We are the technical department of a touring dance company and build our own stage machines. For a new piece we need a bird-call machine: an air-blown water whistle that sings like a nightingale under a clear dome, on a stand of adjustable height.

1. We build four a year. It is a middle-priced product: money goes where the audience looks.
2. On a cue from the desk it sings and lights a small lamp, within 0.1 s. If the cue or the power fails, it falls silent.
3. Supply is 12 V DC, at most 3.3 W, with a separate 12 V cue. Air comes at up to 8 bar through as much as 10 m of 6 mm tube. The working pressure is set by hand and read at the machine. We play at 0.5 bar or less, and a call then uses no more than 20 litres of free air a minute.
4. The top can be set anywhere from 1.35 to 1.55 m above the floor, without tools.
5. Before each show the whistle is topped up with water, without spanners or keys and with the dome still on the machine.
6. The dome is as large as our flight case allows. The whole machine, dome on, packs into a compartment of 600 x 600 x 1,450 mm.
7. On stage its feet stay within a circle of 1 m. At any height it stays up when tilted 10 degrees in any direction, and a 50 N tug on its supply lines doesn't topple it.
8. It weighs under 6 kg, so that one person can carry it.
9. People lean on things. It takes 150 N down on its top, 20 N down on the dome's edge and 30 N down where the whistle stands, without damage or slipping.
10. It is used indoors at 10 to 35 °C, with damp hands and spilt water. Our own technicians assemble and repair it with hand tools.

# The design

### What people do to it

The loads come from hands. I add up the pieces to about 5.3 kg, or 52 N, so with 150 N on top the feet carry 202 N. The 20 N on the dome's edge act 268 mm off the axis, which puts 5.4 N m on the dome's fixing. Side pushes are limited by tipping, which comes first.

Four machines a year pay for no moulds. Pieces come from stock tube, bar and sheet or from a printer; the dome alone gets a simple former.

### Wide on stage, narrow in the case

The centre of gravity lies at (2.7 × 310 + 0.5 × 910 + 1.5 × 1,210 + 0.6 × 1,130) / 5.3 = 714 mm for base, pole, dome group and air group. At full height it rises to about 870 mm.

| Choice | Option | At the brief's limits | Result |
|---|---|---|---|
| Base | Folding tripod | Feet 432 mm out, tipping line at 216: 13.9° | Chosen |
| | Three fixed legs in the case's 600 mm square | Tipping line at 171: 11.1° | Holds 10°, but a push of 6.0 N at the dome's edge tips it, against 7.6 N |
| Reaching the whistle | Dome on its own slide | Edge rises clear of the whistle | Chosen |
| | Dome resting on arms at its edge | Must be lifted off; arms cross the view | Fails need 5 |
| Air valve | On the pole | 460 mm of hose to the whistle | Chosen |
| | Off stage | 10 m of 4 mm bore loses about 0.04 × 2,500 × 0.6 × 16² = 15 kPa | Tone changes with the run |

The legs are 560 mm long and stand 46° out. Each brace is 180 mm, as long as the leg above its knee. The load therefore pulls the sliding collar down on to its stop pin with 0.56 of itself, and the stand stays open even with its wing screw slack. At the knee a leg bends with 67 N × 380 × sin 46° = 18.3 N m. Its 18 x 4.76 section, less the hole for the joint's screw, has 250 mm³, so it sees 73 MPa.

### A dome hung by its crown

A flange of 536 mm leaves 32 mm a side for padding in the case. The dome hangs between two silicone washers, with a bush round the centre, so no metal touches the acrylic. Formed sheet varies in thickness. The cap therefore lands on steel shims on the tube's plug, and the shims are chosen from the measured crown. Each washer is then squeezed from 2 to 1.6 mm, and a hand on the cap presses on the tube, not on the dome.

### Two slides, set by hand

Three tubes telescope: 28.6, 20.6 and 13.5 mm. The lower slide sets the height over 344 mm. The upper one lifts the dome by 152 mm and puts its edge 25 mm above the whistle's crest.

People will lift the dome by its edge, 268 mm off the axis. A 205 mm sleeve keeps the upper guide and liner apart, so the slide spans about 250 mm and jams only above a friction of 250 / (2 × 268) = 0.47. Acetal on chrome has 0.2 to 0.3. Without the sleeve the span could shrink to 45 mm, and it would jam at 0.08.

Wing screws hold both slides. At 1 N m the M5 screw presses with 1 / (0.2 × 0.005) = 1,000 N; with 0.15 friction on two faces it holds 300 N against 165. At 2.5 N m the M8 screw holds about 470 N against 176. It presses through an aluminium shoe, because its tip would dent the middle tube's 1.2 mm wall.

Before it tips at full height, the stand takes 52 × 216 / 1,482 = 7.6 N at the dome's edge. That bends the middle tube with 4.8 N m, or 14 MPa.

### Air, water and the cue

A regulator with a gauge feeds a direct-acting valve that is closed at rest. The valve's 1.2 mm orifice meters the air: 0.62 × 1.13 mm² × 289 m/s gives 12 l/min at 0.5 bar. The warm coil pulls 4 N against about 1.6 N of spring and pressure. When cue or supply fails, the spring shuts the valve.

The board switches coil and lamp together: 0.25 + 0.02 A at 12 V is 3.2 W at 20 °C. The whistle is a potter's terracotta bird; 2.4 ml of water makes it warble.

### Clamped to one pole, tied near the floor

Regulator and valve, whistle shelf, and lamp each have a printed clamp on the middle tube, so they can be turned and shifted together. The M4 screws that grip give about 300 N each at 0.25 N m, and wave washers keep that up as the plastic creeps.

Two coil leads run down to the lamp board. In use, air line and supply lead follow the pole to a rubber-lined clip on the fixed leg collar, 153 mm above the floor. There a tug needs 52 × 216 / 153 = 73 N to topple the stand.

### Pieces and processes

| Pieces | Material | Process and what it asks |
|---|---|---|
| Dome | Acrylic, 4 mm sheet | Formed hot over a felt-covered former; 3° draft, 5 mm root radius |
| Cap | Stainless steel 303 | Turned; underside bored before parting off |
| Upper collar, tube plug | Free-cutting steel | Turned; chromed, zinc-plated |
| Three tubes | Steel S355, cold-drawn | Sawn, drilled, chromed; the upper one ground |
| Stop sleeves | Aluminium 6061, stainless 304 | Sawn from thin tube |
| Liners, guides | Acetal | Turned; liners slit |
| Leg collars, lower clamp, shoe | Aluminium 6061 | Milled |
| Legs, braces | Steel S235, 4.76 mm | Laser-cut, chromed; legs tapped M5 at the knee |
| Shelf; regulator bracket | Stainless 304; zinc-plated DC01 | Laser-cut, one bend each |
| Cone halves, pole clamps, cup, lamp holder | PETG | Printed; clamps with the pole's seat upright, so the load runs along the layers |
| Washers, bush; pad | Silicone; foam | Laser-cut |
| Lamp board | FR4 | Etched, soldered |

Whistle, valve, regulator, gauge, fittings, hoses, feet, fasteners and the stage weight are bought.

### Building and filling it

Collars, legs and braces go on the base tube first. At each knee the screw is tightened into the leg's own thread with a drop of medium-strength threadlocker, so that the brace turns on it and doesn't work it loose, and a key still undoes it. The lock nuts of all nine joints are tightened only so far that the legs still swing freely. The upper tube enters the middle one from below, because its guide doesn't pass the liner. Its top plug is pinned only afterwards. The pole, with the lamp holder already on it, is then lowered into the base. Air group, shelf and whistle are clamped on, and the lamp board is screwed to its holder. The dome comes last, under one M6 screw.

To fill the whistle, ease the upper wing screw, raise the dome, tighten, and use a syringe at the hole in the bird's cheek.

### Check against the brief

| Need | Verdict |
|---|---|
| 1 Price | Not costed; the cost at four a year has to be worked out before release |
| 2 Call within 0.1 s | To be tested; valve and hose should need about 15 ms |
| 2 Silent on failure | Met: closed at rest |
| 3 Power, inlet and working pressure | Power missed in the cold: at 10 °C the coil draws about 4% more, which makes 3.12 + 0.24 = 3.36 W against 3.3 W. It needs a coil of higher resistance, whose pull has to be worked out again. Pressures met: regulator takes 10 bar, is set by its knob up to 1 bar and has a gauge |
| 3 Air at 0.5 bar | 12 l/min calculated; to be tested with the whistle |
| 4 Height | Met: 1,245 to 1,589 mm on the lower slide alone |
| 5 Filling | Met: 25 mm clear |
| 6 Case | Met: 536 mm wide, 1,285 mm long when folded |
| 7 Feet, tilt, tug | Met: 892 mm circle, 13.9°, 73 N |
| 8 Mass | Met by estimate for the machine alone: 4.7 kg at first, 5.3 kg summed; to be weighed. With the separate 10 kg stage weight it is 15.3 kg, over the limit: you have yet to tell us whether that weight may be carried apart |
| 9 Top, 150 N | Met by calculation, if the wing screws are tight |
| 9 Dome's edge, 20 N | To be tested; about 15 MPa estimated at the apex |
| 9 Whistle, 30 N | Shelf met: 58 MPa at its bend; clamp's grip to be tested |
| 10 Damp, spilt water, 10 to 35 °C | Missed for spilt water: the lamp board stands open below the whistle. It needs a splash cover that lets the lamp shine out and the coil leads in from below, or water follows them inside. The leads enter their terminal from above, so the terminal's place on the board, the leads' way round the cover's lower edge and the cover's fastening have to be worked out together. Missed for damp hands at the leg stop pin, whose oiled steel ends stand bare: it must be stainless. Warmth is to be tested, as a warm coil pulls less |
| 10 Repair | Met for the clamps and all that they carry, and for the legs: they turn on nine M5 screws with lock nuts, where rivets would have to be drilled out. On the fixed leg collar the heads lie on the braces' side. A nut there would bring the screw's end within 1 mm of the rubber-lined clip; the head leaves 3.5 mm. The nuts on that collar reach 34 mm from the axis, and the folded legs pass them at 37 mm |

Weak spots, all open until you have said whether the stage weight and these rules for handling will do:
- A push of 10 N at the dome's edge tips the stand at its normal height, and 7.6 N at full height. On stage a separate 10 kg weight therefore hangs from the fixed leg collar, which raises the latter to (52 + 98) × 216 / 1,482 = 22 N. It is a steel disc of 255 x 25 mm, flat enough to stay off the floor 130 mm below the base tube. Three short straps hold it, looped round the braces where these meet the collar, and it comes off before the legs are folded. It is one more thing to carry. Toward a foot the stand then takes twice that, 44 N, with all 150 N on one leg: the leg sees 73 × 150 / 67 = 163 MPa and the middle tube 14 × 44 / 7.6 = 81 MPa. The dome's apex sees about 15 × (44 × 250) / (20 × 268) = 31 MPa, to be tried with the weight on.
- The dome hangs by its apex alone, so the machine is carried by its pole.
- The greased drag rings only slow the tubes, so hold a tube when its screw is eased.
- At full height the lower slide spans only 104 mm. Raise it by the pole, not by the dome's edge.

The model that follows doesn't yet have the splash cover, the new coil or the stainless pin, and leaves out the stage weight as a loose accessory. Please don't release it for building until the cost is worked out, the cover, the new coil and the stainless pin are in, and cover, stage weight and leg joints have been tried.

design.py (build123d, millimetres) builds the pieces and their assembly, and ends with product, the parts list, where each made piece names the folder of its shop programs. Part 1 of 3:

FILE: design.py
"""Bird-call machine: an air-blown water whistle under a clear dome on a telescopic stand."""

from math import acos, asin, cos, degrees, radians, sin, sqrt

from build123d import *


UP = (Align.CENTER, Align.CENTER, Align.MIN)
DOWN = (Align.CENTER, Align.CENTER, Align.MAX)

RIM = 1100  # underside of the dome's flange over the floor; sizes named _LEVEL count from it

# Dome
DOME_R, DOME_H, CROWN_R, FLANK_R = 250, 251, 262, 230
FLANGE_D, DOME_ROOT_R, DOME_DRAFT = 536, 5, 3
DOME_SHEET, DOME_WALL, APEX_HOLE = 4, 2.2, 16  # the wall is the mean of the formed sheet, which stays thicker at the crown

# Cap, washers and cone
CAP_D, CAP_H, CAP_RIM, CAP_LAND_D, CAP_LEVEL = 66, 5.2, 1.2, 24, 250.2
CAP_SEAT_H, CAP_HOLLOW, CAP_HOLLOW_D, CAP_HOLE = 0.8, 1.8, 24, 6.6
WASHER_D, WASHER_BORE, WASHER_T, WASHER_PLAY = 61, 54, 2, 0.3  # each is squeezed by a fifth
THINNEST_CROWN, SHIM_D, SHIM_BORE = 1.2, 12, 6  # DIN 988 shims under the cap make up what the measured crown has over the thinnest
SHIM_T = round(DOME_WALL - THINNEST_CROWN, 1)
NOSE_D, BUSH_D, BUSH_BORE, BUSH_T = 10, 15.4, 9.4, 5
CONE_LEVEL, CONE_H, CONE_EDGE = 197, 48.9, 0.5
CONE_FLANK = [(11.3, 0), (14.2, 15), (19, 28.5), (24.9, 38.8), (32.5, CONE_H - CONE_EDGE)]
CONE_YAW, CONE_GAP = -77, 0.6
CONE_SCREW_X, CONE_SCREW_Z, CONE_COUNTERBORE = 12.5, 38, 7
CONE_SEAT, WASHER_GROOVE, CONE_ROOF = 6, 0.3, 5.9

# Tubes: cold-drawn precision tube (EN 10305-1), seamless, within 0.1 outside and 0.15 inside; the upper one is ground to size
UPPER_D, MIDDLE_D = 13.5, 20.637
UPPER_WALL, UPPER_L, MIDDLE_WALL, MIDDLE_L = 1.5, 450, 1.2, 730
BASE_D, BASE_WALL, BASE_L = 28.575, 2, 700  # thick enough for a screw's tip
UPPER_BORE, MIDDLE_BORE, BASE_BORE = UPPER_D - 2 * UPPER_WALL, MIDDLE_D - 2 * MIDDLE_WALL, BASE_D - 2 * BASE_WALL
PIN_D, GUIDE_PIN_Z = 3, 10  # the guides' cross pins, from each tube's lower end
UPPER_STOP, LOWER_STOP = (15.875, 0.9, 205), (22.225, 0.6, 70)  # diameter, wall and length of the sleeves that keep guide and liner apart
PLUG_L, PLUG_HEAD, PLUG_THREAD, PLUG_DRILLED, PLUG_PIN_Z = 30, 1.5, 12.5, 15.5, 24
GUIDE_HEAD, GUIDE_STEM, GUIDE_PLAY, STEM_PLAY = 14, 20, 0.4, 0.3
UPPER_DRAG, LOWER_DRAG = (14.5, 2), (19, 3)  # bore and cord of the guides' O-rings: greased and squeezed by 15 %, they drag with about the weight on each tube
UPPER_GROOVE, LOWER_GROOVE = (14.8, 2.65), (19.5, 4)  # diameter and width
BUFFER_D, BUFFER_H, BUFFER_PLATE_D, BUFFER_PLATE_T, BUFFER_BUSH_D, BUFFER_BUSH_L = 15, 15, 14.4, 1.5, 6.2, 5  # the pole lands on it
BUFFER_THREAD, BUFFER_STUD_L, BUFFER_NUT_L, GUIDE_TAPPED, GUIDE_DRILLED = 4, 10, 4, 12, 15
EDGE = 0.5  # lead-in chamfers

# Upper collar
COLLAR_D, COLLAR_H, COLLAR_EDGE_R, COLLAR_LEVEL = 26, 8, 2, 164
COLLAR_NECK_D, COLLAR_NECK_H = 23, 3.5
COLLAR_BORE, COLLAR_SPIGOT_L, COLLAR_SPIGOT_D = 16, 16, 18
BEAD_D, BEAD_H, BEAD_R = 22, 4.5, 2
LINER_PLAY, SLIDE_PLAY, UPPER_SLIT, LOWER_SLIT, LINER_LIP, LINER_LIP_L = 0.1, 0.25, 5.6, 14.3, 0.45, 2.5
RING_BORE, RING_CORD = 20, 4
COLLAR_YAW, UPPER_WING_TILT = 79, 21

# Lower clamp
CLAMP_D, CLAMP_EDGE_R, CLAMP_CORNER_R, CLAMP_LEVEL, CLAMP_YAW, CLAMP_WING_TILT = 32, 2, 3, -246, 108, 3
CLAMP_H, CLAMP_BORE, CLAMP_SOCKET_D, CLAMP_SOCKET_L = 42, 24, 28.9, 24
CLAMP_BOSS_W, CLAMP_BOSS_R, CLAMP_SCREW_Z, CLAMP_SET_Z, LINER_FLANGE = 15, 29.5, 33, 6.5, 2  # the set screw lies clear of the wings
POCKET_W, POCKET_REACH, POCKET_R, POCKET_TOP, SHOE_PLAY, SHOE_H, SHOE_TIPS = 14, 17, 5, 40, 0.3, 17.6, 8.5
SHOE_SEAT, SHOE_SEAT_D = 14.7, 8.6

# Tripod. The braces lie as steep as the legs, so the load spreads the legs and presses the slider on to its pin
STRAP_T, PIVOT_D, PIVOT_HOLE, PIVOT_GAP = 4.76, 5, 5.3, 1
LEG_L, LEG_W, LEG_ANGLE, LEG_KNEE, BRACE_L, BRACE_W = 560, 18, 46, 180, 180, 16
HUB_D, HUB_BORE, HUB_H, HUB_BOSS_W, HUB_BOSS_R, HUB_BOSS_ANGLE = 36, 28.9, 24, 12, 23, 60
HUB_ROOT_R, HUB_CORNER_R = 5, 1.5
PIVOT_R, EAR_R, LEG_STOP_D = 29, 37, 4
FOOT_R, FOOT_NECK_R, FOOT_L, FOOT_GRIP = 14, 12, 36, 0.6
END_CAP_T, END_CAP_L, END_CAP_WALL, END_CAP_CORE, RIB_D, RIB_T, RIB_PITCH = 4, 13, 1.6, 22.6, 25.3, 0.6, 3
LEG_YAWS = (90, 210, 330)

# P-clip on the fixed leg collar: it grips air line and supply lead, so that a tug on them acts near the floor
CLIP_D, CLIP_W, CLIP_T, CLIP_BEND_R, CLIP_GRIP, CLIP_HOLE, CLIP_HOLE_X, CLIP_END = 10, 15, 1, 1.5, 2.2, 6.4, 14.5, 22
CLIP_LINER_T, CLIP_LINER_W, CLIP_LINER_LIP, CLIP_LINER_RUN, CLIP_LINER_ARC = 1.8, 17.4, 0.8, 5.6, 284

# Carrier and shelf clamp
# The screws that grip run free in brass threads, so 0.25 N m gives 300 N each; their wave washers keep it up as the plastic creeps.
CLAMP_W, CLAMP_GAP, SCREW_PITCH, POLE_SEAT = 50, 1, 37, 20.7
M3_HOLE, M4_HOLE, NUT_PLAY = 3.4, 4.5, 0.3
CARRIER_LEVEL, CARRIER_YAW, CARRIER_H, CARRIER_ROWS = 43, -46, 43, 32
CARRIER_T, STRAP_FLANGE, STRAP_R, PRINT_EDGE = 13, 6.5, 15, 0.8
WING_FRONT, WING_BACK, WING_END, WING_EDGE_R, WING_SEAT = 15, 22, 36.5, 1.5, 17
BLOCK_LEVEL, SHELF_YAW, BLOCK_H, BLOCK_T, BLOCK_SCREW_Z = 75.5, -13.5, 19, 15, 3
REAR_LUG, SHELF_STRAP_R, STANDOFF_FLOOR = 13, 16, 2.2

# Shelf, bracket and cup
SHEET_T = 1.9
SHELF_TIP_R, BRACKET_CORNER = 1, 3
SHELF_REACH, SHELF_LEG, SHELF_BEND_R, SHELF_CORNER_R, SHELF_DROP, CUP_REACH = 82, 20, 3, 14, 9.9, 58.5
BRACKET_W, BRACKET_FOOT, BRACKET_BEND_R, BRACKET_END_R, BRACKET_SLOT = 44, 17, 1.9, 19, 8.5
BRACKET_BACK, REGULATOR_OUT, REGULATOR_DROP = -8, 27, 2
CUP_D, CUP_H, CUP_RECESS_D, CUP_RECESS, CUP_EDGE = 38, 9, 31, 2, 0.6
CUP_SEAM_Z, CUP_SEAM = 6.8, 0.4
PAD_L, PAD_W, PAD_T, PAD_X = 18, 16, 6, -2.5

# Bird. A section runs from a point on breast or belly (x, z) to one on the back (x, z), and has a half width.
BIRD_BODY = [
    ((-13.2, 44.5), (-10.8, 44.5), 1.1), ((-15.4, 43.9), (-8.4, 43.9), 3.2), ((-17.9, 42.5), (-6, 42.5), 5.3),
    ((-20.3, 40.1), (-4.1, 40.1), 7), ((-21.7, 37), (-3.3, 37), 7.9), ((-21.4, 33.8), (-3.7, 33.8), 8),
    ((-19.9, 30.6), (-4, 30.6), 7.6), ((-19.3, 27.4), (-3.3, 27.4), 7.6), ((-20, 23.6), (-1.4, 24), 8.8),
    ((-21.3, 19), (1.1, 20.4), 10.5), ((-22.1, 13.4), (3.6, 17.4), 11.9), ((-20.7, 7.4), (5.6, 15.4), 12.5),
    ((-16.4, 2.4), (7.1, 14.1), 12.4), ((-9.6, -0.8), (8.2, 13.4), 11.7), ((-1.6, -1.6), (9.1, 13.2), 10.4),
    ((6, -0.6), (9.9, 13.4), 8.6), ((12.2, 2.4), (10.7, 14), 6.8), ((16.8, 6.8), (11.7, 15.2), 5.5),
    ((20.2, 11.4), (13.1, 17), 4.9), ((23, 15.7), (15.2, 20.3), 4.7), ((26, 20.5), (18.3, 25.3), 4.6),
    ((29.2, 25.7), (21.6, 30.5), 4.5),
]
BIRD_CREST = [((-7.5, 32.5), (-10.5, 43), 5.5), ((-3.9, 34.6), (-6, 42.6), 4.2), ((-0.4, 38.2), (-2.1, 42.7), 2.7), ((2.8, 42.1), (1.1, 44.6), 1.7), ((5, 45.6), (3.9, 46.7), 0.8)]
BIRD_BEAK = [((-19, 32.8), (-18.6, 40.4), 3.8), ((-22.3, 34), (-22, 38.7), 2.3), ((-26.5, 35.7), (-26.4, 36.7), 0.5)]
BIRD_CAVITY = [  # 2.4 ml of water stand 10 high in its 7.8 ml and cover the pipe's mouth
    ((-13.5, 41.5), (-10.5, 41.5), 1.5), ((-17, 39.5), (-7, 39.5), 4.2), ((-18.8, 35.5), (-6, 35.5), 5.5),
    ((-17.2, 29), (-6.3, 29), 5.2), ((-18, 22.5), (-3.6, 22.8), 6.8), ((-19.5, 16), (-0.2, 17.6), 9),
    ((-18.4, 8.8), (2.4, 14.2), 10), ((-13, 3.6), (4.8, 11.8), 9.2), ((-4, 2.2), (7, 10.2), 7.6),
    ((5, 2.4), (9, 8.8), 5), ((11.4, 4.2), (10.4, 8.4), 2.8), ((14, 6.2), (11.2, 8.8), 2.2),
]
BIRD_FOOT_X, BIRD_FOOT_L, BIRD_FOOT_W, BIRD_FOOT_H = -3.5, 25.4, 19, 4
FEATHERS = [
    [(-12.9, 20.9), (-10.4, 22.4), (-7.9, 24.2), (-5.7, 22), (-6.2, 19.9)],
    [(-16.1, 16.3), (-14.2, 17.7), (-13.2, 20.1)],
    [(-6.9, 19.4), (-9, 18.3), (-9.6, 15.8), (-8.2, 13.9), (-5.4, 14.6), (-3.8, 16.6)],
    [(-10.4, 15.8), (-12.3, 13.4), (-11.7, 11), (-9.3, 10), (-7.5, 11.6)],
    [(-16.4, 12), (-14.6, 10.4), (-12.8, 11)],
    [(-4.8, 21), (-2, 16.6), (2.7, 12.4)],
    [(-6.8, 12.4), (-3.4, 9.2), (3.4, 7.4)],
    [(-12.6, 9.6), (-8.4, 7.4), (-1.1, 5.4), (5.4, 5.2)],
    [(-14, 7), (-10, 4.9), (-5, 3.6)],
]
FEATHER_W, FEATHER_DEPTH, EYE, EYE_D = 0.7, 0.4, (-16, 38.6), 3
TAIL_ROOT, TAIL_ANGLE, TAIL_L = (18.6, 17.2), 58, 13.2
WINDOW = [(5.5, 5), (13.8, 1.1), (15.1, 6), (5.5, 6)]  # along the tail and off its axis; the ramp is the splitting edge's bevel
PIPE_D, PIPE_DIP = 5, 12  # the pipe sounds at 3.2 to 3.4 kHz as the water rocks
VENT_D, VENT, VENT_ANGLE = 4.5, (-9.5, 33.5), 115  # takes a syringe's Luer tip (ISO 80369-7), and looks past the pole
MOUTH_ANGLE, MOUTH_D, MOUTH_L = 43, 9.4, 16
DUCT_W, DUCT_H, DUCT_RISE, DUCT_L, MOUTH_DEPTH = 3.6, 1.2, 1.7, 11, 9

# Hoses: points of their centre lines, from the pole's axis at the level of the rim
HOSE_D, HOSE_BORE, HOSE_GRIP = 8, 6, 14
SLEEVE_WALL, SLEEVE_THIN, SLEEVE_GRIP, SLEEVE_STRAIGHT, SLEEVE_BEND_R, SLEEVE_BEND = 0.6, 0.3, 0.1, 24, 42, 35
OUTLET_WAY = [(47, 1, -42), (61, -5, -67), (81, -12, -81), (103, -20, -84), (124, -29, -71), (137, -38, -48), (144, -47, -18), (143, -56, 11), (136, -66, 40), (122, -76, 71), (105, -85, 101), (88, -90, 120), (70, -91, 133)]
LINK_WAY = [(-23.3, 38, 104), (-21.5, 42, 121), (-15, 47, 136), (-3, 49, 148), (15, 47, 151), (30, 39, 145), (41, 28, 135), (46, 17, 120), (44, 8, 101)]

# Air fittings: taper R1/4 and R1/8 studs (ISO 7) with sealant, in G1/4 and G1/8 ports (ISO 228); the studs are drawn parallel
G14, G14_PITCH, G18, G18_PITCH, STUD_L = 13.157, 1.337, 9.73, 0.907, 8
BARB_HEX, BARB_HEX_H, BARB_L, BARB_NECK, BARB_D, BARB_BORE = 14, 4.5, 21.5, 8, 6.8, 4
BARB_NOSE_D, BARB_NOSE_L = 5, 8
INLET_HEX, INLET_HEX_H, INLET_D, INLET_L, INLET_TUBE = 14, 9, 10.5, 19, 6
INLET_GROOVE_Z, INLET_GROOVE = 13, 0.8

# Solenoid valve, along its coil from the mounting face. Its orifice drops 0.2 to 0.5 bar to 10 to 25 mbar at the bird, at 8 to 13 l/min.
VALVE_X, VALVE_DROP, VALVE_W, VALVE_H, VALVE_L, VALVE_PORT_Z = 25, 6.8, 22, 26, 22, 11
VALVE_SCREW_X, VALVE_SCREW_Y, COIL_L, COIL_H = 6.5, 6.8, 18, 24
PORT_DEPTH, ORIFICE, FEED_D, SEAT_Z, CHAMBER_Z, CHAMBER_D, VALVE_TAPPED = 10, 1.2, 2.5, 19.2, 18.4, 13, 6
CORE_D, CORE_BORE, CORE_FLANGE_D, CORE_FLANGE_T, CORE_STUD_L = 9, 7.6, 16, 1, 5
ARMATURE_D, ARMATURE_L, VALVE_STROKE = 7.4, 14, 0.45  # the stroke is the magnet's air gap, short enough for a warm coil to pull in
SEAL_D, SEAL_T, SEAL_SQUEEZE, VALVE_SPRING_L = 5, 0.8, 0.1, 8
SPRING_POCKET = VALVE_SPRING_L - VALVE_STROKE

# Regulator, along its knob from the shoulder that bears on the bracket
REG_D, REG_BARREL_D, REG_H, REG_L, REG_PORT_Z, REG_COLLAR_H = 36, 29, 38, 31, -16.5, 4
PORT_BOSS_W, PORT_BOSS_L, PORT_BOSS_EDGE, GAUGE_BOSS, GAUGE_BOSS_D = 22, 19, 1.2, 18, 16
BONNET_T, NECK_D, NECK_L, PANEL_NUT_D, PANEL_NUT_H = 4.4, 30, 9, 35, 6
KNOB_Z, KNOB_L, KNOB_D, KNOB_END_D, KNOB_FLUTES = 9.5, 23.5, 28, 23.5, 24
TOWER_D, TOWER_L, TOWER_ROOF, SPINDLE_D, SPINDLE_Z, KNOB_PLAY = 20, 30.5, 3, 6, 8, 0.2
THRUST_D, THRUST_T, THRUST_ROOM, SPINDLE_SQUARE, SPINDLE_SQUARE_L = 10, 1.2, 1.5, 4, 1.5
KNOB_LIP, KNOB_LIP_L = 0.6, 1.5  # snaps into a groove round the tower
DIAPHRAGM_D, DIAPHRAGM_T, DIAPHRAGM_ROOM, SPRING_PLATE_T, REG_CHAMBER_D, REG_SEAT_D = 33, 0.6, 28, 1, 10, 5
REG_SEAT_Z, POPPET_LIFT, POPPET_T, POPPET_D, POPPET_STEM, RETURN_SPRING_D = -18, 1, 2.5, 7, 2, 6
SPRING_NUT_Z, SPRING_NUT_T, SPRING_NUT_AF, SPRING_NUT_IN = 19, 4, 12.6, 4

# Gauge
GAUGE_D, GAUGE_DEPTH, GAUGE_NECK, GAUGE_FLATS, BEZEL_L, GAUGE_SWEEP = 38, 23, 6, 14, 8, 270
GAUGE_TICKS, GAUGE_LONG_TICKS = 51, 11  # 0.02 and 0.1 bar apart
DIAL_Z = GAUGE_NECK + GAUGE_DEPTH - 5

# Lamp holder and board
LAMP_LEVEL, LAMP_YAW, HOLDER_W, HOLDER_H, HOLDER_FRONT = -89.5, -12, 26, 33, 18
HOLDER_BACK, HOLDER_SLIT, HOLDER_WEB, POST_D, POST_H = 3.5, 4, 1.8, 6, 2.4
HOLDER_SCREW_Y, HOLDER_SCREW_Z = -13.3, -1.6
BOARD_W, BOARD_H, BOARD_T, BOARD_R, BOARD_HOLE = 23, 26, 1.6, 2, 2.2
BOARD_HOLES = [(x, y) for x in (-8.5, 8.5) for y in (6.1, -9.4)]
TONGUE_W, TONGUE_L = 9, 6.5  # under the supply socket
LED_Y, LED_D, LED_H = -0.6, 8, 6.5
TERMINAL_Y, TERMINAL_PITCH, TERMINAL_SIZE, TERMINAL_ENTRY, TERMINAL_SCREW = 8.5, 2.54, (5.54, 6.2, 8.5), 2.6, 1.6
SOCKET_Y, SOCKET_PITCH, SOCKET_SIZE = -9.2, 2.5, (8.4, 10.4, 6.2)
SOCKET_PEG_D, SOCKET_PEGS = 1.7, [(-SOCKET_PITCH, -7.18), (SOCKET_PITCH, -7.18)]
WIRE_D, FERRULE_D, FERRULE_L, FERRULE_PIN = 1.5, 2.4, 6, 1.2

# Standard parts, by thread: head diameter, height and key; across flats, height of the hexagon and in all
BUTTON_HEADS = {3: (5.7, 1.65, 2), 4: (7.6, 2.2, 2.5), 5: (9.5, 2.75, 3), 6: (10.5, 3.3, 4)}
CAP_HEADS = {2: (3.8, 2, 1.5), 3: (5.5, 3, 2.5)}
NUTS = {3: (5.5, 2.4, 4), 4: (7, 3.2, 5), 5: (8, 3.2, 5)}
PITCHES = {4: 0.7, 5: 0.8, 6: 1, 8: 1.25}
WING_HEADS = {33: (17, 8, 13, 11, 3.3), 46: (20, 16, 15, 14, 6)}  # by span: height, boss's height, foot and top, wing's thickness

# Wing screws: thread, length, span. Screws and pins: diameter, length.
LEG_WING, HEIGHT_WING, LIFT_WING = (6, 12, 33), (8, 30, 46), (5, 16, 33)
APEX_SCREW, CLAMP_SCREW, GRIP_SCREW, BRACKET_SCREW = (6, 14), (4, 25), (4, 12), (4, 8)
VALVE_SCREW, HOLDER_SCREW, CONE_SCREW, BOARD_SCREW = (3, 10), (3, 30), (3, 16), (2, 6)
COLLAR_SCREW, SET_SCREW, CUP_SCREW, SMALL_INSERT, LARGE_INSERT = (6, 14), (6, 16), (4, 8), (2, 4), (4, 6)
LEG_STOP_PIN, GUIDE_PIN, TUBE_PIN = (LEG_STOP_D, 36), (PIN_D, 22), (PIN_D, 16)
CLAMP_INSERT_D, CLAMP_INSERT_L, CLAMP_INSERT_FLANGE_D, CLAMP_INSERT_FLANGE_T = 5.6, 6, 7.5, 0.8
PIVOT_SCREW, PIVOT_GRIP = (PIVOT_D, 16), 10.7  # the grip leaves 0.2 of play, so that the joints turn
PIVOT_WASHER_D, PIVOT_WASHER_BORE = 10, 5.3
WAVE_WASHER_D, WAVE_WASHER_BORE, WAVE_WASHER_T, STANDOFF_FLATS, STANDOFF_L = 9, 4.3, 0.5, 7, 10


def way(angle):
    """The unit vector at that angle in a sketch."""
    return Vector(cos(radians(angle)), sin(radians(angle)))


def facing(point, direction):
    """A place at point whose z runs along direction."""
    return Plane(origin=point, z_dir=direction).location


def half_section(*points):
    """A closed outline of (radius, z) points, to be revolved about z."""
    return Plane.XZ * Face(Wire.make_polygon(points))


# Heights and travels of the stand
PLUG_TOP = RIM + CONE_LEVEL + CONE_H - CONE_ROOF
NOSE_L = RIM + CAP_LEVEL + CAP_HOLLOW - SHIM_T - PLUG_TOP
UPPER_FOOT = PLUG_TOP - PLUG_HEAD - UPPER_L
MIDDLE_FOOT = RIM + COLLAR_LEVEL - MIDDLE_L
CLAMP_FOOT = RIM + CLAMP_LEVEL - CLAMP_H
BASE_TOP = CLAMP_FOOT + CLAMP_SOCKET_L - LINER_FLANGE
BASE_FOOT = BASE_TOP - BASE_L
UPPER_LINER_L = COLLAR_H + COLLAR_SPIGOT_L + LINER_PLAY + LINER_LIP_L
LOWER_LINER_L = CLAMP_H - CLAMP_SOCKET_L + LINER_FLANGE
SHOE_SCREW_Z = CLAMP_FOOT + CLAMP_SCREW_Z - BASE_TOP
SLIDER_Z = FOOT_R + LEG_L * cos(radians(LEG_ANGLE))
KNEE_R = PIVOT_R + LEG_KNEE * sin(radians(LEG_ANGLE))
KNEE_Z = SLIDER_Z - LEG_KNEE * cos(radians(LEG_ANGLE))
BRACE_ANGLE = degrees(acos((KNEE_R - PIVOT_R) / BRACE_L))
HUB_Z = KNEE_Z - BRACE_L * sin(radians(BRACE_ANGLE))
LEG_STOP_Z = SLIDER_Z - HUB_H / 2 - LEG_STOP_D / 2
FOLDED_ANGLE = degrees(asin((EAR_R - PIVOT_R + LEG_W / 2) / (LEG_KNEE + BRACE_L - HUB_H / 2)))
FOLD = HUB_Z + LEG_KNEE * cos(radians(FOLDED_ANGLE)) + sqrt(BRACE_L**2 - (LEG_KNEE * sin(radians(FOLDED_ANGLE))) ** 2) - SLIDER_Z
HEIGHT_RANGE = [LEG_STOP_Z + LEG_STOP_D / 2 - MIDDLE_FOOT + GUIDE_HEAD + BUFFER_H, BASE_TOP - MIDDLE_FOOT - LOWER_STOP[2]]
LIFT_RANGE = [COLLAR_LEVEL + COLLAR_H + BEAD_H - CONE_LEVEL, RIM + COLLAR_LEVEL + COLLAR_H - UPPER_LINER_L - UPPER_FOOT - UPPER_STOP[2]]
CARRIER_RANGE = [CLAMP_LEVEL - LAMP_LEVEL + HOLDER_H / 2, COLLAR_LEVEL - RING_CORD - BLOCK_LEVEL - BLOCK_H / 2]

# Where the groups sit
CONE = Location((0, 0, RIM + CONE_LEVEL), (0, 0, CONE_YAW))
COLLAR = Location((0, 0, RIM + COLLAR_LEVEL), (0, 0, COLLAR_YAW))
CLAMP = Location((0, 0, CLAMP_FOOT), (0, 0, CLAMP_YAW))
SLIDER = Location((0, 0, SLIDER_Z), (0, 0, LEG_YAWS[0]))
HUB = Location((0, 0, HUB_Z), (0, 0, LEG_YAWS[0])) * Rot(180, 0, 0)
CARRIER = Location((0, 0, RIM + CARRIER_LEVEL), (0, 0, CARRIER_YAW))
BLOCK = Location((0, 0, RIM + BLOCK_LEVEL), (0, 0, SHELF_YAW))
SHELF = BLOCK * Pos(0, -BLOCK_T, -SHELF_DROP)
CUP = SHELF * Pos(0, -CUP_REACH, SHEET_T)
BIRD = CUP * Pos(0, 0, CUP_H - CUP_RECESS + PAD_T)
TAIL_END = Vector(TAIL_ROOT) + way(TAIL_ANGLE) * TAIL_L
MOUTH = Location((TAIL_END.X, 0, TAIL_END.Y), (0, 90 - MOUTH_ANGLE, 0))
BRACKET = CARRIER * Location((-CARRIER_T, BRACKET_BACK, -REGULATOR_DROP), (90, 0, 0))
REGULATOR = BRACKET * Pos(-REGULATOR_OUT, 0, 0)
GAUGE = REGULATOR * Location((-GAUGE_BOSS, 0, REG_PORT_Z), (0, -90, 0))
VALVE = CARRIER * Plane((VALVE_X, WING_BACK, -VALVE_DROP), x_dir=(-1, 0, 0), z_dir=(0, 1, 0)).location
REGULATOR_INLET, REGULATOR_OUTLET = (REGULATOR * facing((0, side * REG_H / 2, REG_PORT_Z), (0, side, 0)) for side in (-1, 1))
VALVE_OUTLET, VALVE_INLET = (VALVE * facing((0, side * VALVE_H / 2, VALVE_PORT_Z), (0, side, 0)) for side in (-1, 1))
LAMP = Location((0, 0, RIM + LAMP_LEVEL), (0, 0, LAMP_YAW))
BOARD = LAMP * Location((0, -HOLDER_FRONT - POST_H, 0), (90, 0, 0))


def at(place, x=0, y=0, z=0):
    """A point of that place in the product."""
    return (place * Pos(x, y, z)).position


def toward(place, x=0, y=0, z=0):
    """A direction of that place in the product."""
    return at(place, x, y, z) - place.position


# Dome and its fixing


def dome_section(inset, foot, across):
    """All that lies under the dome's skin, or under a skin that far inside it, down to z = foot."""
    crown = Vector(0, DOME_H - CROWN_R)
    knee = degrees(acos((DOME_R - FLANK_R) / (CROWN_R - FLANK_R)))
    flank = crown + way(knee) * (CROWN_R - FLANK_R)
    root = DOME_ROOT_R + inset
    top, shoulder = (crown + way(angle) * (CROWN_R - inset) for angle in (90, knee))
    waist = flank + way(DOME_DRAFT) * (FLANK_R - inset)
    skirt = waist + way(DOME_DRAFT - 90) * ((waist.Y - DOME_WALL - DOME_ROOT_R + root * way(DOME_DRAFT).Y) / way(DOME_DRAFT).X)
    flange = skirt + (way(DOME_DRAFT) - way(90)) * root
    with BuildSketch(Plane.XZ) as section:
        with BuildLine():
            RadiusArc(top, shoulder, CROWN_R - inset)
            RadiusArc(shoulder, waist, FLANK_R - inset)
            Line(waist, skirt)
            RadiusArc(skirt, flange, -root)
            Polyline(flange, (across / 2, flange.Y), (across / 2, foot), (0, foot), top)
        make_face()
    return section.sketch


def make_dome():
    with BuildPart() as dome:
        revolve(dome_section(0, -1, FLANGE_D), Axis.Z)
        revolve(dome_section(DOME_WALL, -2, FLANGE_D + 2), Axis.Z, mode=Mode.SUBTRACT)
        Hole(APEX_HOLE / 2)
    return dome.part


CAP_CROWN_R = sqrt((((CAP_D**2 - CAP_LAND_D**2) / 4 - (CAP_H - CAP_RIM) ** 2) / (2 * (CAP_H - CAP_RIM))) ** 2 + CAP_D**2 / 4)
CAP_UNDERSIDE = [(CAP_HOLE / 2, CAP_HOLLOW), (CAP_HOLLOW_D / 2, CAP_HOLLOW), (WASHER_BORE / 2 - WASHER_PLAY, CAP_SEAT_H), (WASHER_D / 2 + WASHER_PLAY, CAP_SEAT_H),
                 (CAP_D / 2 - CAP_RIM, 0), (CAP_D / 2, 0)]


def make_cap():
    """The apex screw draws it down solid on the shims, which set the washers' squeeze for any crown up to the full sheet."""
    with BuildPart() as cap:
        with BuildSketch(Plane.XZ):
            with BuildLine():
                Polyline((CAP_LAND_D / 2, CAP_H), (CAP_HOLE / 2, CAP_H), *CAP_UNDERSIDE, (CAP_D / 2, CAP_RIM))
                RadiusArc((CAP_LAND_D / 2, CAP_H), (CAP_D / 2, CAP_RIM), CAP_CROWN_R)
            make_face()
        revolve(axis=Axis.Z)
    return cap.part


def ring(outside, bore, length):
    with BuildPart() as part:
        with BuildSketch():
            Circle(outside / 2)
            Circle(bore / 2, mode=Mode.SUBTRACT)
        extrude(amount=length)
    return part.part


def make_dome_washer():
    return ring(WASHER_D, WASHER_BORE, WASHER_T)


def make_cap_shim():
    return ring(SHIM_D, SHIM_BORE, SHIM_T)


def make_dome_bush():
    return ring(BUSH_D, BUSH_BORE, BUSH_T)


def make_cone_half():
    """Two like halves: each takes one screw's head and the other screw's nut."""
    rim = CONE_FLANK[-1][0]
    socket, hole, roof = UPPER_D / 2 + 0.03, NOSE_D / 2 + 0.25, CONE_H - CONE_ROOF
    with BuildPart() as half:
        with BuildSketch(Plane.XZ):
            with BuildLine():
                Spline(*CONE_FLANK)
                Polyline(CONE_FLANK[-1], (rim - CONE_EDGE / 2, CONE_H), (hole, CONE_H), (hole, roof), (socket, roof), (socket, 0), CONE_FLANK[0])
            make_face()
        revolve(axis=Axis.Z)
        with BuildSketch(Plane.XY.offset(CONE_H)):
            Circle(WASHER_D / 2 + WASHER_PLAY)
            Circle(WASHER_BORE / 2 - WASHER_PLAY, mode=Mode.SUBTRACT)
        extrude(amount=-WASHER_GROOVE, mode=Mode.SUBTRACT)
        with Locations(facing((0, 0, roof - PLUG_PIN_Z), (1, 0, 0))):
            Cylinder(PIN_D / 2 + 0.5, TUBE_PIN[1] + 2, mode=Mode.SUBTRACT)  # takes the ends of the plug's pin
        split(bisect_by=Plane.XZ.offset(CONE_GAP / 2))
        with BuildSketch(Plane.XZ):
            with Locations((-CONE_SCREW_X, CONE_SCREW_Z), (CONE_SCREW_X, CONE_SCREW_Z)):
                Circle(M3_HOLE / 2)
        extrude(amount=CONE_SEAT, mode=Mode.SUBTRACT)
        with BuildSketch(Plane.XZ.offset(CONE_SEAT)):
            with Locations((CONE_SCREW_X, CONE_SCREW_Z)):
                Circle(CONE_COUNTERBORE / 2)
            with Locations((-CONE_SCREW_X, CONE_SCREW_Z)):
                RegularPolygon((NUTS[3][0] + NUT_PLAY) / 2, 6, major_radius=False)
        extrude(amount=rim, mode=Mode.SUBTRACT)
    return half.part


# Stand

UPPER_TUBE_HOLES = [(z, PIN_D) for z in (GUIDE_PIN_Z, UPPER_L + PLUG_HEAD - PLUG_PIN_Z)]
GUIDE_HOLES = [(GUIDE_PIN_Z, PIN_D)]
BASE_TUBE_HOLES = [(LEG_STOP_Z - BASE_FOOT, LEG_STOP_D)]
LOCK_HOLE = 6.2  # takes the tip of the fixed leg collar's screw


def tube(outside, bore, length, holes):
    with BuildPart() as part:
        add(ring(outside, bore, length))
        with BuildSketch(Plane.YZ):
            for z, d in holes:
                with Locations((0, z)):
                    Circle(d / 2)
        extrude(amount=outside, both=True, mode=Mode.SUBTRACT)
    return part.part


def make_upper_tube():
    return tube(UPPER_D, UPPER_BORE, UPPER_L, UPPER_TUBE_HOLES)


def make_middle_tube():
    return tube(MIDDLE_D, MIDDLE_BORE, MIDDLE_L, GUIDE_HOLES)


def stop_sleeve(outside, wall, length):
    """Stands on a guide, round its tube, and meets the liner at full height."""
    return tube(outside, outside - 2 * wall, length, GUIDE_HOLES)


def make_upper_stop():
    return stop_sleeve(*UPPER_STOP)


def make_lower_stop():
    return stop_sleeve(*LOWER_STOP)


def make_base_tube():
    with BuildPart() as part:
        add(tube(BASE_D, BASE_BORE, BASE_L, BASE_TUBE_HOLES))
        with BuildSketch(Plane.YZ):
            with Locations((0, HUB_Z - BASE_FOOT)):
                Circle(LOCK_HOLE / 2)
        extrude(amount=BASE_D, mode=Mode.SUBTRACT)
    return part.part


def stepped(head_d, head_l, stem_d, stem_l):
    """(radius, z) of a head under z = 0 and a stem over it, from the stem's tip down."""
    return [(stem_d / 2 - EDGE, stem_l), (stem_d / 2, stem_l - EDGE), (stem_d / 2, 0), (head_d / 2, 0), (head_d / 2, EDGE - head_l), (head_d / 2 - EDGE, -head_l)]


def pinned_plug(profile, pin_z):
    with BuildPart() as part:
        revolve(half_section((0, profile[0][1]), *profile, (0, profile[-1][1])), Axis.Z)
        with Locations(facing((0, 0, pin_z), (1, 0, 0))):
            Cylinder(PIN_D / 2, BASE_D, mode=Mode.SUBTRACT)
    return part.part


PLUG_HEAD_D, NOSE_END = UPPER_D - STEM_PLAY, -PLUG_HEAD - NOSE_L
NOSE_PROFILE = [(PLUG_HEAD_D / 2, -PLUG_HEAD), (NOSE_D / 2, -PLUG_HEAD), (NOSE_D / 2, NOSE_END + EDGE), (NOSE_D / 2 - EDGE, NOSE_END)]
PLUG_PROFILE = stepped(PLUG_HEAD_D, PLUG_HEAD, UPPER_BORE - STEM_PLAY, PLUG_L - PLUG_HEAD)[:4] + NOSE_PROFILE
UPPER_GUIDE_PROFILE = stepped(MIDDLE_BORE - GUIDE_PLAY, GUIDE_HEAD, UPPER_BORE - STEM_PLAY, GUIDE_STEM)
LOWER_GUIDE_PROFILE = stepped(BASE_BORE - GUIDE_PLAY, GUIDE_HEAD, MIDDLE_BORE - STEM_PLAY, GUIDE_STEM)


def make_tube_plug():
    with BuildPart() as plug:
        add(pinned_plug(PLUG_PROFILE, PLUG_PIN_Z - PLUG_HEAD))
        with Locations((0, 0, NOSE_END)):
            Cylinder(3, PLUG_THREAD, align=UP, mode=Mode.SUBTRACT)  # M6
            Cylinder(2.5, PLUG_DRILLED, align=UP, mode=Mode.SUBTRACT)
    return plug.part


def guide(profile, groove_d, groove_w):
    """Its head runs in the outer tube, and carries the drag ring."""
    with BuildPart() as part:
        add(pinned_plug(profile, GUIDE_PIN_Z))
        with Locations((0, 0, -(GUIDE_HEAD + groove_w) / 2)):
            add(ring(BASE_D, groove_d, groove_w), mode=Mode.SUBTRACT)
    return part.part


def make_upper_guide():
    return guide(UPPER_GUIDE_PROFILE, *UPPER_GROOVE)


def make_lower_guide():
    with BuildPart() as part:
        add(guide(LOWER_GUIDE_PROFILE, *LOWER_GROOVE))
        with Locations((0, 0, -GUIDE_HEAD)):
            Cylinder(BUFFER_THREAD / 2, GUIDE_TAPPED, align=UP, mode=Mode.SUBTRACT)  # M4
            Cylinder(1.65, GUIDE_DRILLED, align=UP, mode=Mode.SUBTRACT)
    return part.part


SPIGOT_PROFILE = [(COLLAR_SPIGOT_D / 2 - 0.3, -COLLAR_SPIGOT_L), (COLLAR_SPIGOT_D / 2, 0.3 - COLLAR_SPIGOT_L), (COLLAR_SPIGOT_D / 2, 0)]
COLLAR_NECK_PROFILE = [(COLLAR_NECK_D / 2, 0), (COLLAR_D / 2, COLLAR_NECK_H)]


def make_upper_collar():
    bore = COLLAR_BORE / 2
    with BuildPart() as collar:
        revolve(half_section((bore, -COLLAR_SPIGOT_L), *SPIGOT_PROFILE, *COLLAR_NECK_PROFILE, (COLLAR_D / 2, COLLAR_H), (bore + EDGE, COLLAR_H), (bore, COLLAR_H - EDGE)), Axis.Z)
        fillet(collar.edges().group_by(Axis.Z)[-1].sort_by(SortBy.RADIUS)[-1], COLLAR_EDGE_R)
        with Locations(facing((0, 0, COLLAR_H / 2), (1, 0, 0))):
            Cylinder(2.5, COLLAR_D, align=UP, mode=Mode.SUBTRACT)  # M5
    return collar.part


UPPER_LINER_D, UPPER_LINER_BORE = COLLAR_BORE - LINER_PLAY, UPPER_D + SLIDE_PLAY
LOWER_LINER_D, LOWER_LINER_BORE, LINER_FLANGE_D = CLAMP_BORE - LINER_PLAY, MIDDLE_D + SLIDE_PLAY, BASE_D - LINER_PLAY
LIP_R, LIP_Z = COLLAR_BORE / 2 + LINER_LIP, LINER_LIP_L - UPPER_LINER_L
LIP_PROFILE = [(UPPER_LINER_D / 2, LIP_Z), (LIP_R, LIP_Z), (LIP_R, LIP_Z - EDGE), (UPPER_LINER_D / 2 - 0.2, -UPPER_LINER_L)]
LOWER_LINER_PROFILE = [(LOWER_LINER_D / 2 - EDGE, LOWER_LINER_L), (LOWER_LINER_D / 2, LOWER_LINER_L - EDGE), (LOWER_LINER_D / 2, LINER_FLANGE),
                       (LINER_FLANGE_D / 2, LINER_FLANGE), (LINER_FLANGE_D / 2, 0)]


def make_upper_liner():
    """Its bead sits on the collar and its lip snaps out under the spigot; the wing screw reaches the tube through its slit."""
    shank, bore = UPPER_LINER_D / 2, UPPER_LINER_BORE / 2
    with BuildPart() as liner:
        revolve(half_section((bore, BEAD_H), (BEAD_D / 2, BEAD_H), (BEAD_D / 2, 0), (shank, 0), *LIP_PROFILE, (bore, -UPPER_LINER_L)), Axis.Z)
        fillet(liner.edges().filter_by(GeomType.CIRCLE).group_by(SortBy.RADIUS)[-1], BEAD_R)
        Box(BEAD_D, UPPER_SLIT, 3 * UPPER_LINER_L, align=(Align.MIN, Align.CENTER, Align.CENTER), mode=Mode.SUBTRACT)
    return liner.part


def make_lower_liner():
    """Its flange lies between the base tube's end and the step in the clamp; the shoe reaches the tube through its slit."""
    bore = LOWER_LINER_BORE / 2
    with BuildPart() as liner:
        revolve(half_section((bore, LOWER_LINER_L), *LOWER_LINER_PROFILE, (bore, 0)), Axis.Z)
        Box(CLAMP_D, LOWER_SLIT, 3 * LOWER_LINER_L, align=(Align.MIN, Align.CENTER, Align.CENTER), mode=Mode.SUBTRACT)
    return liner.part


def clamp_outline():
    """The ring runs out straight to the face of its boss."""
    corner = Vector(CLAMP_BOSS_R, CLAMP_BOSS_W / 2)
    start = degrees(asin(corner.Y / corner.length) + acos(CLAMP_D / 2 / corner.length))
    with BuildSketch() as outline:
        with BuildLine():
            rim = CenterArc((0, 0), CLAMP_D / 2, start, 360 - 2 * start)
            Polyline(rim @ 1, (corner.X, -corner.Y), corner, rim @ 0)
        make_face()
        fillet(outline.vertices().group_by(Axis.X)[-1], CLAMP_CORNER_R)
    return outline.sketch


def shoe_pocket(inset=0.0):
    with BuildSketch() as pocket:
        with Locations((POCKET_REACH / 2, 0)):
            RectangleRounded(POCKET_REACH - 2 * inset, POCKET_W - 2 * inset, POCKET_R - inset)
    return pocket.sketch


def shoe_outline():
    with BuildSketch() as outline:
        add(shoe_pocket(SHOE_PLAY))
        Circle(MIDDLE_D / 2, mode=Mode.SUBTRACT)
        split(bisect_by=Plane.YZ.offset(SHOE_TIPS))
    return outline.sketch


def make_clamp_shoe():
    """Stands on the base tube's end and spreads the wing screw's force, so that the middle tube isn't dented."""
    with BuildPart() as shoe:
        extrude(shoe_outline(), SHOE_H)
        with Locations(facing((SHOE_SEAT, 0, SHOE_SCREW_Z), (1, 0, 0))):
            Cylinder(SHOE_SEAT_D / 2, POCKET_REACH, align=UP, mode=Mode.SUBTRACT)  # the screw's tip sits here, and keeps it from dropping out
    return shoe.part


def make_lower_clamp():
    with BuildPart() as clamp:
        extrude(clamp_outline(), CLAMP_H)
        fillet(clamp.edges().group_by(Axis.Z)[-1], CLAMP_EDGE_R)
        Hole(CLAMP_BORE / 2)
        Cylinder(CLAMP_SOCKET_D / 2, CLAMP_SOCKET_L, align=UP, mode=Mode.SUBTRACT)
        Cone(CLAMP_SOCKET_D / 2 + EDGE, CLAMP_SOCKET_D / 2, EDGE, align=UP, mode=Mode.SUBTRACT)
        extrude(shoe_pocket(), POCKET_TOP, mode=Mode.SUBTRACT)
        with BuildSketch(Plane.YZ):
            with Locations((0, CLAMP_SCREW_Z)):
                Circle(4)  # M8
            with Locations((0, CLAMP_SET_Z)):
                Circle(3)  # M6
        extrude(amount=CLAMP_BOSS_R, mode=Mode.SUBTRACT)
    return clamp.part


EAR_SIDE = -(PIVOT_GAP + STRAP_T) / 2
EAR_ANGLES = [yaw - LEG_YAWS[0] for yaw in LEG_YAWS]


def hub_outline():
    """A ring with three ears and a boss, rounded at their roots and tips."""
    with BuildSketch() as outline:
        Circle(HUB_D / 2)
        with Locations(*[Rot(0, 0, angle) * Pos(EAR_R / 2, EAR_SIDE) for angle in EAR_ANGLES]):
            Rectangle(EAR_R, STRAP_T)
        with Locations(Rot(0, 0, HUB_BOSS_ANGLE) * Pos(HUB_BOSS_R / 2, 0)):
            Rectangle(HUB_BOSS_R, HUB_BOSS_W)
        tips = [Vector(v) for v in outline.vertices() if Vector(v).length > HUB_D / 2 + 0.01]
        fillet([v for v in outline.vertices() if Vector(v).length < HUB_D / 2 + 0.01], HUB_ROOT_R)
        fillet([outline.vertices().sort_by_distance(tip)[0] for tip in tips], HUB_CORNER_R)
    return outline.sketch


def make_leg_collar():
    """The slider carries the legs; the same piece, upside down, carries the braces."""
    with BuildPart() as collar:
        extrude(hub_outline(), HUB_H / 2, both=True)
        Hole(HUB_BORE / 2)
        chamfer([e for e in collar.edges().filter_by(GeomType.CIRCLE) if abs(e.radius - HUB_BORE / 2) < 0.01], EDGE)
        with Locations(*[Rot(0, 0, angle) * facing((PIVOT_R, EAR_SIDE, 0), (0, 1, 0)) for angle in EAR_ANGLES]):
            Cylinder(PIVOT_HOLE / 2, STRAP_T + 1, mode=Mode.SUBTRACT)
        with Locations(facing((0, 0, 0), way(HUB_BOSS_ANGLE))):
            Cylinder(3, HUB_BOSS_R, align=UP, mode=Mode.SUBTRACT)  # M6
    return collar.part


def strap(length, width, holes):
    with BuildPart() as part:
        with BuildSketch():
            with Locations((length / 2, 0)):
                SlotCenterToCenter(length, width)
            with Locations(*[(x, 0) for x in holes]):
                Circle(PIVOT_HOLE / 2, mode=Mode.SUBTRACT)
        extrude(amount=STRAP_T)
    return part.part


def make_leg():
    """The knee's screw is tightened into it, and the brace turns on the screw."""
    with BuildPart() as leg:
        add(strap(LEG_L, LEG_W, (0,)))
        with Locations((LEG_KNEE, 0, 0)):
            Cylinder(PIVOT_D / 2, 3 * STRAP_T, mode=Mode.SUBTRACT)  # M5
    return leg.part


def make_brace():
    return strap(BRACE_L, BRACE_W, (0, BRACE_L))


def make_foot():
    with BuildPart() as foot:
        with BuildSketch():
            with BuildLine():
                CenterArc((0, 0), FOOT_R, 0, 90)
                Polyline((0, FOOT_R), (-FOOT_L, FOOT_NECK_R), (-FOOT_L, 0), (FOOT_R, 0))
            make_face()
        revolve(axis=Axis.X)
        with BuildSketch():
            with Locations((-FOOT_L / 2, 0)):
                SlotCenterToCenter(FOOT_L, LEG_W)
        extrude(amount=(STRAP_T - FOOT_GRIP) / 2, both=True, mode=Mode.SUBTRACT)
    return foot.part


def make_end_cap():
    with BuildPart() as cap:
        Cylinder(BASE_D / 2, END_CAP_T, align=DOWN)
        fillet(cap.edges().group_by(Axis.Z)[0], END_CAP_WALL)
        Cylinder(END_CAP_CORE / 2, END_CAP_L, align=UP)
        with Locations(*[(0, 0, k * RIB_PITCH) for k in (1, 2, 3)]):
            Cylinder(RIB_D / 2, RIB_T, align=UP)  # the ribs bend in the tube
        Cylinder(END_CAP_CORE / 2 - END_CAP_WALL, END_CAP_L, align=UP, mode=Mode.SUBTRACT)
    return cap.part


# Carrier, shelf and cup

FRONT_SCREWS, REAR_SCREWS = ([(y, z) for z in (-CARRIER_ROWS / 2, CARRIER_ROWS / 2)] for y in (-SCREW_PITCH / 2, SCREW_PITCH / 2))
BLOCK_SCREWS = [(x, BLOCK_SCREW_Z) for x in (-SCREW_PITCH / 2, SCREW_PITCH / 2)]
VALVE_SCREWS = [(VALVE_X + side * VALVE_SCREW_X, VALVE_SCREW_Y - VALVE_DROP) for side in (-1, 1)]


def make_carrier():
    """Behind the regulator it is screwed solid to its cap, once; the grip screws, whose heads stand free on the cap's front, narrow the gap."""
    with BuildPart() as carrier:
        with Locations((-CLAMP_GAP / 2, 0, 0)):
            Box(CARRIER_T - CLAMP_GAP / 2, CLAMP_W, CARRIER_H, align=(Align.MAX, Align.CENTER, Align.CENTER))
        chamfer(carrier.edges().filter_by(Axis.Z), EDGE)
        Box(CLAMP_GAP, CLAMP_W / 2 - EDGE, CARRIER_H, align=(Align.CENTER, Align.MIN, Align.CENTER))
        Hole(POLE_SEAT / 2)
        with BuildSketch(Plane.YZ):
            with Locations(*FRONT_SCREWS, *REAR_SCREWS):
                Circle(M4_HOLE / 2)
        extrude(amount=CARRIER_T, both=True, mode=Mode.SUBTRACT)
        with BuildSketch(Plane.YZ):  # pockets for the standoffs, which take the bracket's screws at one end and the grip screws at the other
            with Locations(*FRONT_SCREWS):
                RegularPolygon((STANDOFF_FLATS + NUT_PLAY) / 2, 6, major_radius=False)
        extrude(amount=STANDOFF_FLOOR - CARRIER_T, mode=Mode.SUBTRACT)
    return carrier.part

def make_carrier_cap():
    """Closes the carrier round the pole; its wing holds the valve."""
    with BuildPart() as cap:
        with BuildSketch() as plan:
            with Locations((WING_END / 2, (WING_FRONT + WING_BACK) / 2)):
                Rectangle(WING_END, WING_BACK - WING_FRONT)
            fillet(plan.vertices().group_by(Axis.X)[-1].sort_by(Axis.Y)[0], WING_EDGE_R)
            Rectangle(2 * STRAP_FLANGE, CLAMP_W)
            Rectangle(STRAP_R, WING_FRONT, align=(Align.MIN, Align.MIN))
            Rectangle(REAR_LUG, CLAMP_W / 2, align=(Align.MIN, Align.MIN))
            Circle(STRAP_R)
            Circle(POLE_SEAT / 2, mode=Mode.SUBTRACT)
            split(bisect_by=Plane.YZ.offset(CLAMP_GAP / 2))
        extrude(amount=CARRIER_H / 2, both=True)
        with Locations(*[facing((0, y, z), (1, 0, 0)) for y, z in FRONT_SCREWS + REAR_SCREWS]):
            Cylinder(M4_HOLE / 2, REAR_LUG + 1, align=UP, mode=Mode.SUBTRACT)
        with BuildSketch(Plane.YZ.offset(STRAP_FLANGE)):  # slots for the lock nuts, open to the rear
            with Locations(*REAR_SCREWS):
                RegularPolygon((NUTS[4][0] + NUT_PLAY) / 2, 6, major_radius=False)
                Rectangle(CLAMP_W / 2, NUTS[4][0] + NUT_PLAY, align=(Align.MIN, Align.CENTER))
        extrude(amount=NUTS[4][2] + NUT_PLAY, mode=Mode.SUBTRACT)
        with Locations(*[facing((x, WING_FRONT, z), (0, -1, 0)) for x, z in VALVE_SCREWS]):
            CounterBoreHole(M3_HOLE / 2, BUTTON_HEADS[3][0] / 2 + 0.2, WING_SEAT - WING_FRONT, WING_BACK - WING_FRONT)
    return cap.part


def make_shelf_block():
    with BuildPart() as block:
        with Locations((0, -CLAMP_GAP / 2, 0)):
            Box(CLAMP_W, BLOCK_T - CLAMP_GAP / 2, BLOCK_H, align=(Align.CENTER, Align.MAX, Align.CENTER))
        chamfer(block.edges().filter_by(Axis.Z), EDGE)
        Hole(POLE_SEAT / 2)
        with BuildSketch(Plane.XZ):
            with Locations(*BLOCK_SCREWS):
                Circle(M4_HOLE / 2)
        extrude(amount=BLOCK_T, mode=Mode.SUBTRACT)
    return block.part


def make_shelf_strap():
    with BuildPart() as part:
        with BuildSketch() as plan:
            Rectangle(CLAMP_W, 2 * STRAP_FLANGE)
            chamfer(plan.vertices(), PRINT_EDGE)
            Circle(SHELF_STRAP_R)
            Circle(POLE_SEAT / 2, mode=Mode.SUBTRACT)
            split(bisect_by=Plane.XZ.offset(-CLAMP_GAP / 2), keep=Keep.BOTTOM)
        extrude(amount=BLOCK_H / 2, both=True)
        with BuildSketch(Plane.XZ):
            with Locations(*BLOCK_SCREWS):
                Circle(CLAMP_INSERT_D / 2)
        extrude(amount=-STRAP_FLANGE, mode=Mode.SUBTRACT)
    return part.part


def angle_section(first, second, radius):
    """A bent sheet's section: its outside corner at the origin, one leg toward -x and one toward +y."""
    with BuildSketch() as section:
        Polygon((0, 0), (0, second), (-SHEET_T, second), (-SHEET_T, SHEET_T), (-first, SHEET_T), (-first, 0), align=None)
        fillet(section.vertices().sort_by_distance((0, 0, 0))[0], radius + SHEET_T)
        fillet(section.vertices().sort_by_distance((-SHEET_T, SHEET_T, 0))[0], radius)
    return section.sketch


def make_shelf():
    with BuildPart() as shelf:
        extrude(Plane.YZ * angle_section(SHELF_REACH, SHELF_LEG, SHELF_BEND_R), CLAMP_W / 2, both=True)
        fillet(shelf.edges().filter_by(Axis.Z).group_by(Axis.Y)[0], SHELF_CORNER_R)
        fillet(shelf.edges().filter_by(Axis.Y).group_by(Axis.Z)[-1], SHELF_TIP_R)
        with Locations((0, -CUP_REACH, 0), *[facing((x, 0, z + SHELF_DROP), (0, 1, 0)) for x, z in BLOCK_SCREWS]):
            Cylinder(M4_HOLE / 2, 3 * SHEET_T, mode=Mode.SUBTRACT)
    return shelf.part


BRACKET_SLOT_Z = SCREW_PITCH / 2 + BRACKET_BACK  # from the plate's back to the screws in the foot
BRACKET_HOLE = NECK_D + 0.5


def bracket_plate():
    """The bracket as seen along the knob: it narrows from the foot to a round end."""
    with BuildSketch() as plate:
        Rectangle(BRACKET_FOOT / 2, BRACKET_W, align=(Align.MAX, Align.CENTER))
        with BuildLine():
            top = Line((-BRACKET_FOOT / 2, BRACKET_W / 2), (-REGULATOR_OUT, BRACKET_END_R))
            end = CenterArc((-REGULATOR_OUT, 0), BRACKET_END_R, 90, 180)
            Polyline(end @ 1, (-BRACKET_FOOT / 2, -BRACKET_W / 2), top @ 0)
        make_face()
        with Locations((-REGULATOR_OUT, 0)):
            Circle(BRACKET_HOLE / 2, mode=Mode.SUBTRACT)
    return plate.sketch


def make_regulator_bracket():
    with BuildPart() as bracket:
        extrude(Plane.XZ * angle_section(REGULATOR_OUT + BRACKET_END_R, BRACKET_FOOT, BRACKET_BEND_R), BRACKET_W / 2, both=True)
        chamfer(bracket.edges().filter_by(Axis.X).group_by(Axis.Z)[-1], BRACKET_CORNER)
        extrude(bracket_plate(), BRACKET_FOOT, dir=(0, 0, 1), mode=Mode.INTERSECT)
        with BuildSketch(Plane.YZ):
            with Locations((-CARRIER_ROWS / 2, BRACKET_SLOT_Z), (CARRIER_ROWS / 2, BRACKET_SLOT_Z)):
                SlotOverall(BRACKET_SLOT, M4_HOLE)
        extrude(amount=-2 * SHEET_T, mode=Mode.SUBTRACT)
    return bracket.part


def make_bird_cup():
    rim = CUP_D / 2
    with BuildPart() as cup:
        Cylinder(rim, CUP_H, align=UP)
        chamfer(cup.edges().filter_by(GeomType.CIRCLE), CUP_EDGE)
        revolve(half_section((rim - CUP_SEAM, CUP_SEAM_Z), (rim, CUP_SEAM_Z - CUP_SEAM), (rim, CUP_SEAM_Z + CUP_SEAM)), Axis.Z, mode=Mode.SUBTRACT)
        with Locations((0, 0, CUP_H)):
            CounterBoreHole(2.5, CUP_RECESS_D / 2, CUP_RECESS)  # the hole takes an M4 insert from below
    return cup.part


def make_bird_pad():
    with BuildPart() as pad:
        with BuildSketch():
            RectangleRounded(PAD_L, PAD_W, 1)
        extrude(amount=PAD_T)
    return pad.part


# The bird: a water whistle of fired terracotta, as potters sell it


def bird_sections(rows, inset=0.0):
    """An ellipse for each row, square to the bird's middle plane."""
    sections = []
    for (x0, z0), (x1, z1), half in rows:
        belly, back = Vector(x0, 0, z0), Vector(x1, 0, z1)
        plane = Plane((belly + back) / 2, x_dir=back - belly, z_dir=(back - belly).cross(Vector(0, 1, 0)))
        with BuildSketch(plane) as section:
            Circle(1)
            scale(by=((back - belly).length / 2 - inset, half - inset, 1))
        sections.append(section.sketch)
    return sections


def bird_relief():
    """The grooves of eyes, wing scales and flight feathers on both sides."""
    with BuildPart() as relief:
        with BuildSketch(Plane.XZ):
            for points in FEATHERS:
                with BuildLine():
                    Spline(*points)
                trace(line_width=FEATHER_W)
            with Locations(EYE):
                Circle(EYE_D / 2)
                Circle(EYE_D / 2 - FEATHER_W, mode=Mode.SUBTRACT)
        extrude(amount=CUP_D / 2, both=True)
        loft(bird_sections(BIRD_BODY, FEATHER_DEPTH), mode=Mode.SUBTRACT)
    return relief.part


def make_bird():
    """The duct throws a jet across the window onto the edge; the pipe under it dips into the water in the belly."""
    tail = Plane((TAIL_ROOT[0], 0, TAIL_ROOT[1]), x_dir=(way(TAIL_ANGLE).X, 0, way(TAIL_ANGLE).Y), z_dir=(0, -1, 0))
    with BuildPart() as bird:
        loft(bird_sections(BIRD_BODY))
        add(bird_relief(), mode=Mode.SUBTRACT)
        loft(bird_sections(BIRD_CREST))
        loft(bird_sections(BIRD_BEAK))
        for z, size in ((-1, 1.04), (BIRD_FOOT_H, 0.84)):
            with BuildSketch(Plane((BIRD_FOOT_X, 0, z))):
                Ellipse(size * BIRD_FOOT_L / 2, size * BIRD_FOOT_W / 2)
        loft()
        split(bisect_by=Plane.XY)
        with Locations(MOUTH * Pos(0, 0, -1.5)):
            Cylinder(MOUTH_D / 2, MOUTH_L + 1.5, align=UP)
        with Locations(MOUTH * Pos(0, 0, MOUTH_L)):
            Cylinder(DUCT_RISE + DUCT_H, MOUTH_DEPTH, align=DOWN, mode=Mode.SUBTRACT)
        with Locations(MOUTH * Pos(-DUCT_RISE, 0, -1.5)):
            Box(DUCT_H, DUCT_W, DUCT_L, align=UP, mode=Mode.SUBTRACT)
        loft(bird_sections(BIRD_CAVITY), ruled=True, mode=Mode.SUBTRACT)
        with Locations(tail.location * facing((-PIPE_DIP, 0, 0), (1, 0, 0))):
            Cylinder(PIPE_D / 2, PIPE_DIP + WINDOW[1][0], align=UP, mode=Mode.SUBTRACT)
        with BuildSketch(tail):
            Polygon(*WINDOW, align=None)
        extrude(amount=MOUTH_D, both=True, mode=Mode.SUBTRACT)
        with Locations(facing((VENT[0], 0, VENT[1]), way(VENT_ANGLE))):
            Cylinder(VENT_D / 2, CUP_D / 2, align=UP, mode=Mode.SUBTRACT)  # vent and filling hole on the far cheek
    return bird.part


# Hoses and air fittings

BARB_TIP = BARB_HEX_H + BARB_L
SLEEVE_END = Location((SLEEVE_BEND_R, 0, SLEEVE_STRAIGHT), (0, SLEEVE_BEND, 0)) * Pos(-SLEEVE_BEND_R, 0, 0)


def on_rim(place, z=0):
    """A point on that place's axis, counted from the level of the rim."""
    return at(place, z=z) - Vector(0, 0, RIM)


def hose(path):
    with BuildPart() as part:
        with BuildSketch(Plane(path @ 0, z_dir=path % 0)):
            Circle(HOSE_D / 2)
            Circle(HOSE_BORE / 2, mode=Mode.SUBTRACT)
        sweep(path=path)
    return part.part


def make_link_hose():
    with BuildLine() as path:
        first = Line(on_rim(REGULATOR_OUTLET, BARB_TIP - HOSE_GRIP), on_rim(REGULATOR_OUTLET, BARB_TIP))
        arch = Spline(first @ 1, *LINK_WAY, on_rim(VALVE_INLET, BARB_TIP), tangents=((0, 0, 1), (0, 0, -1)), tangent_scalars=(1, 1))
        Line(arch @ 1, on_rim(VALVE_INLET, BARB_TIP - HOSE_GRIP))
    return hose(path.wire())
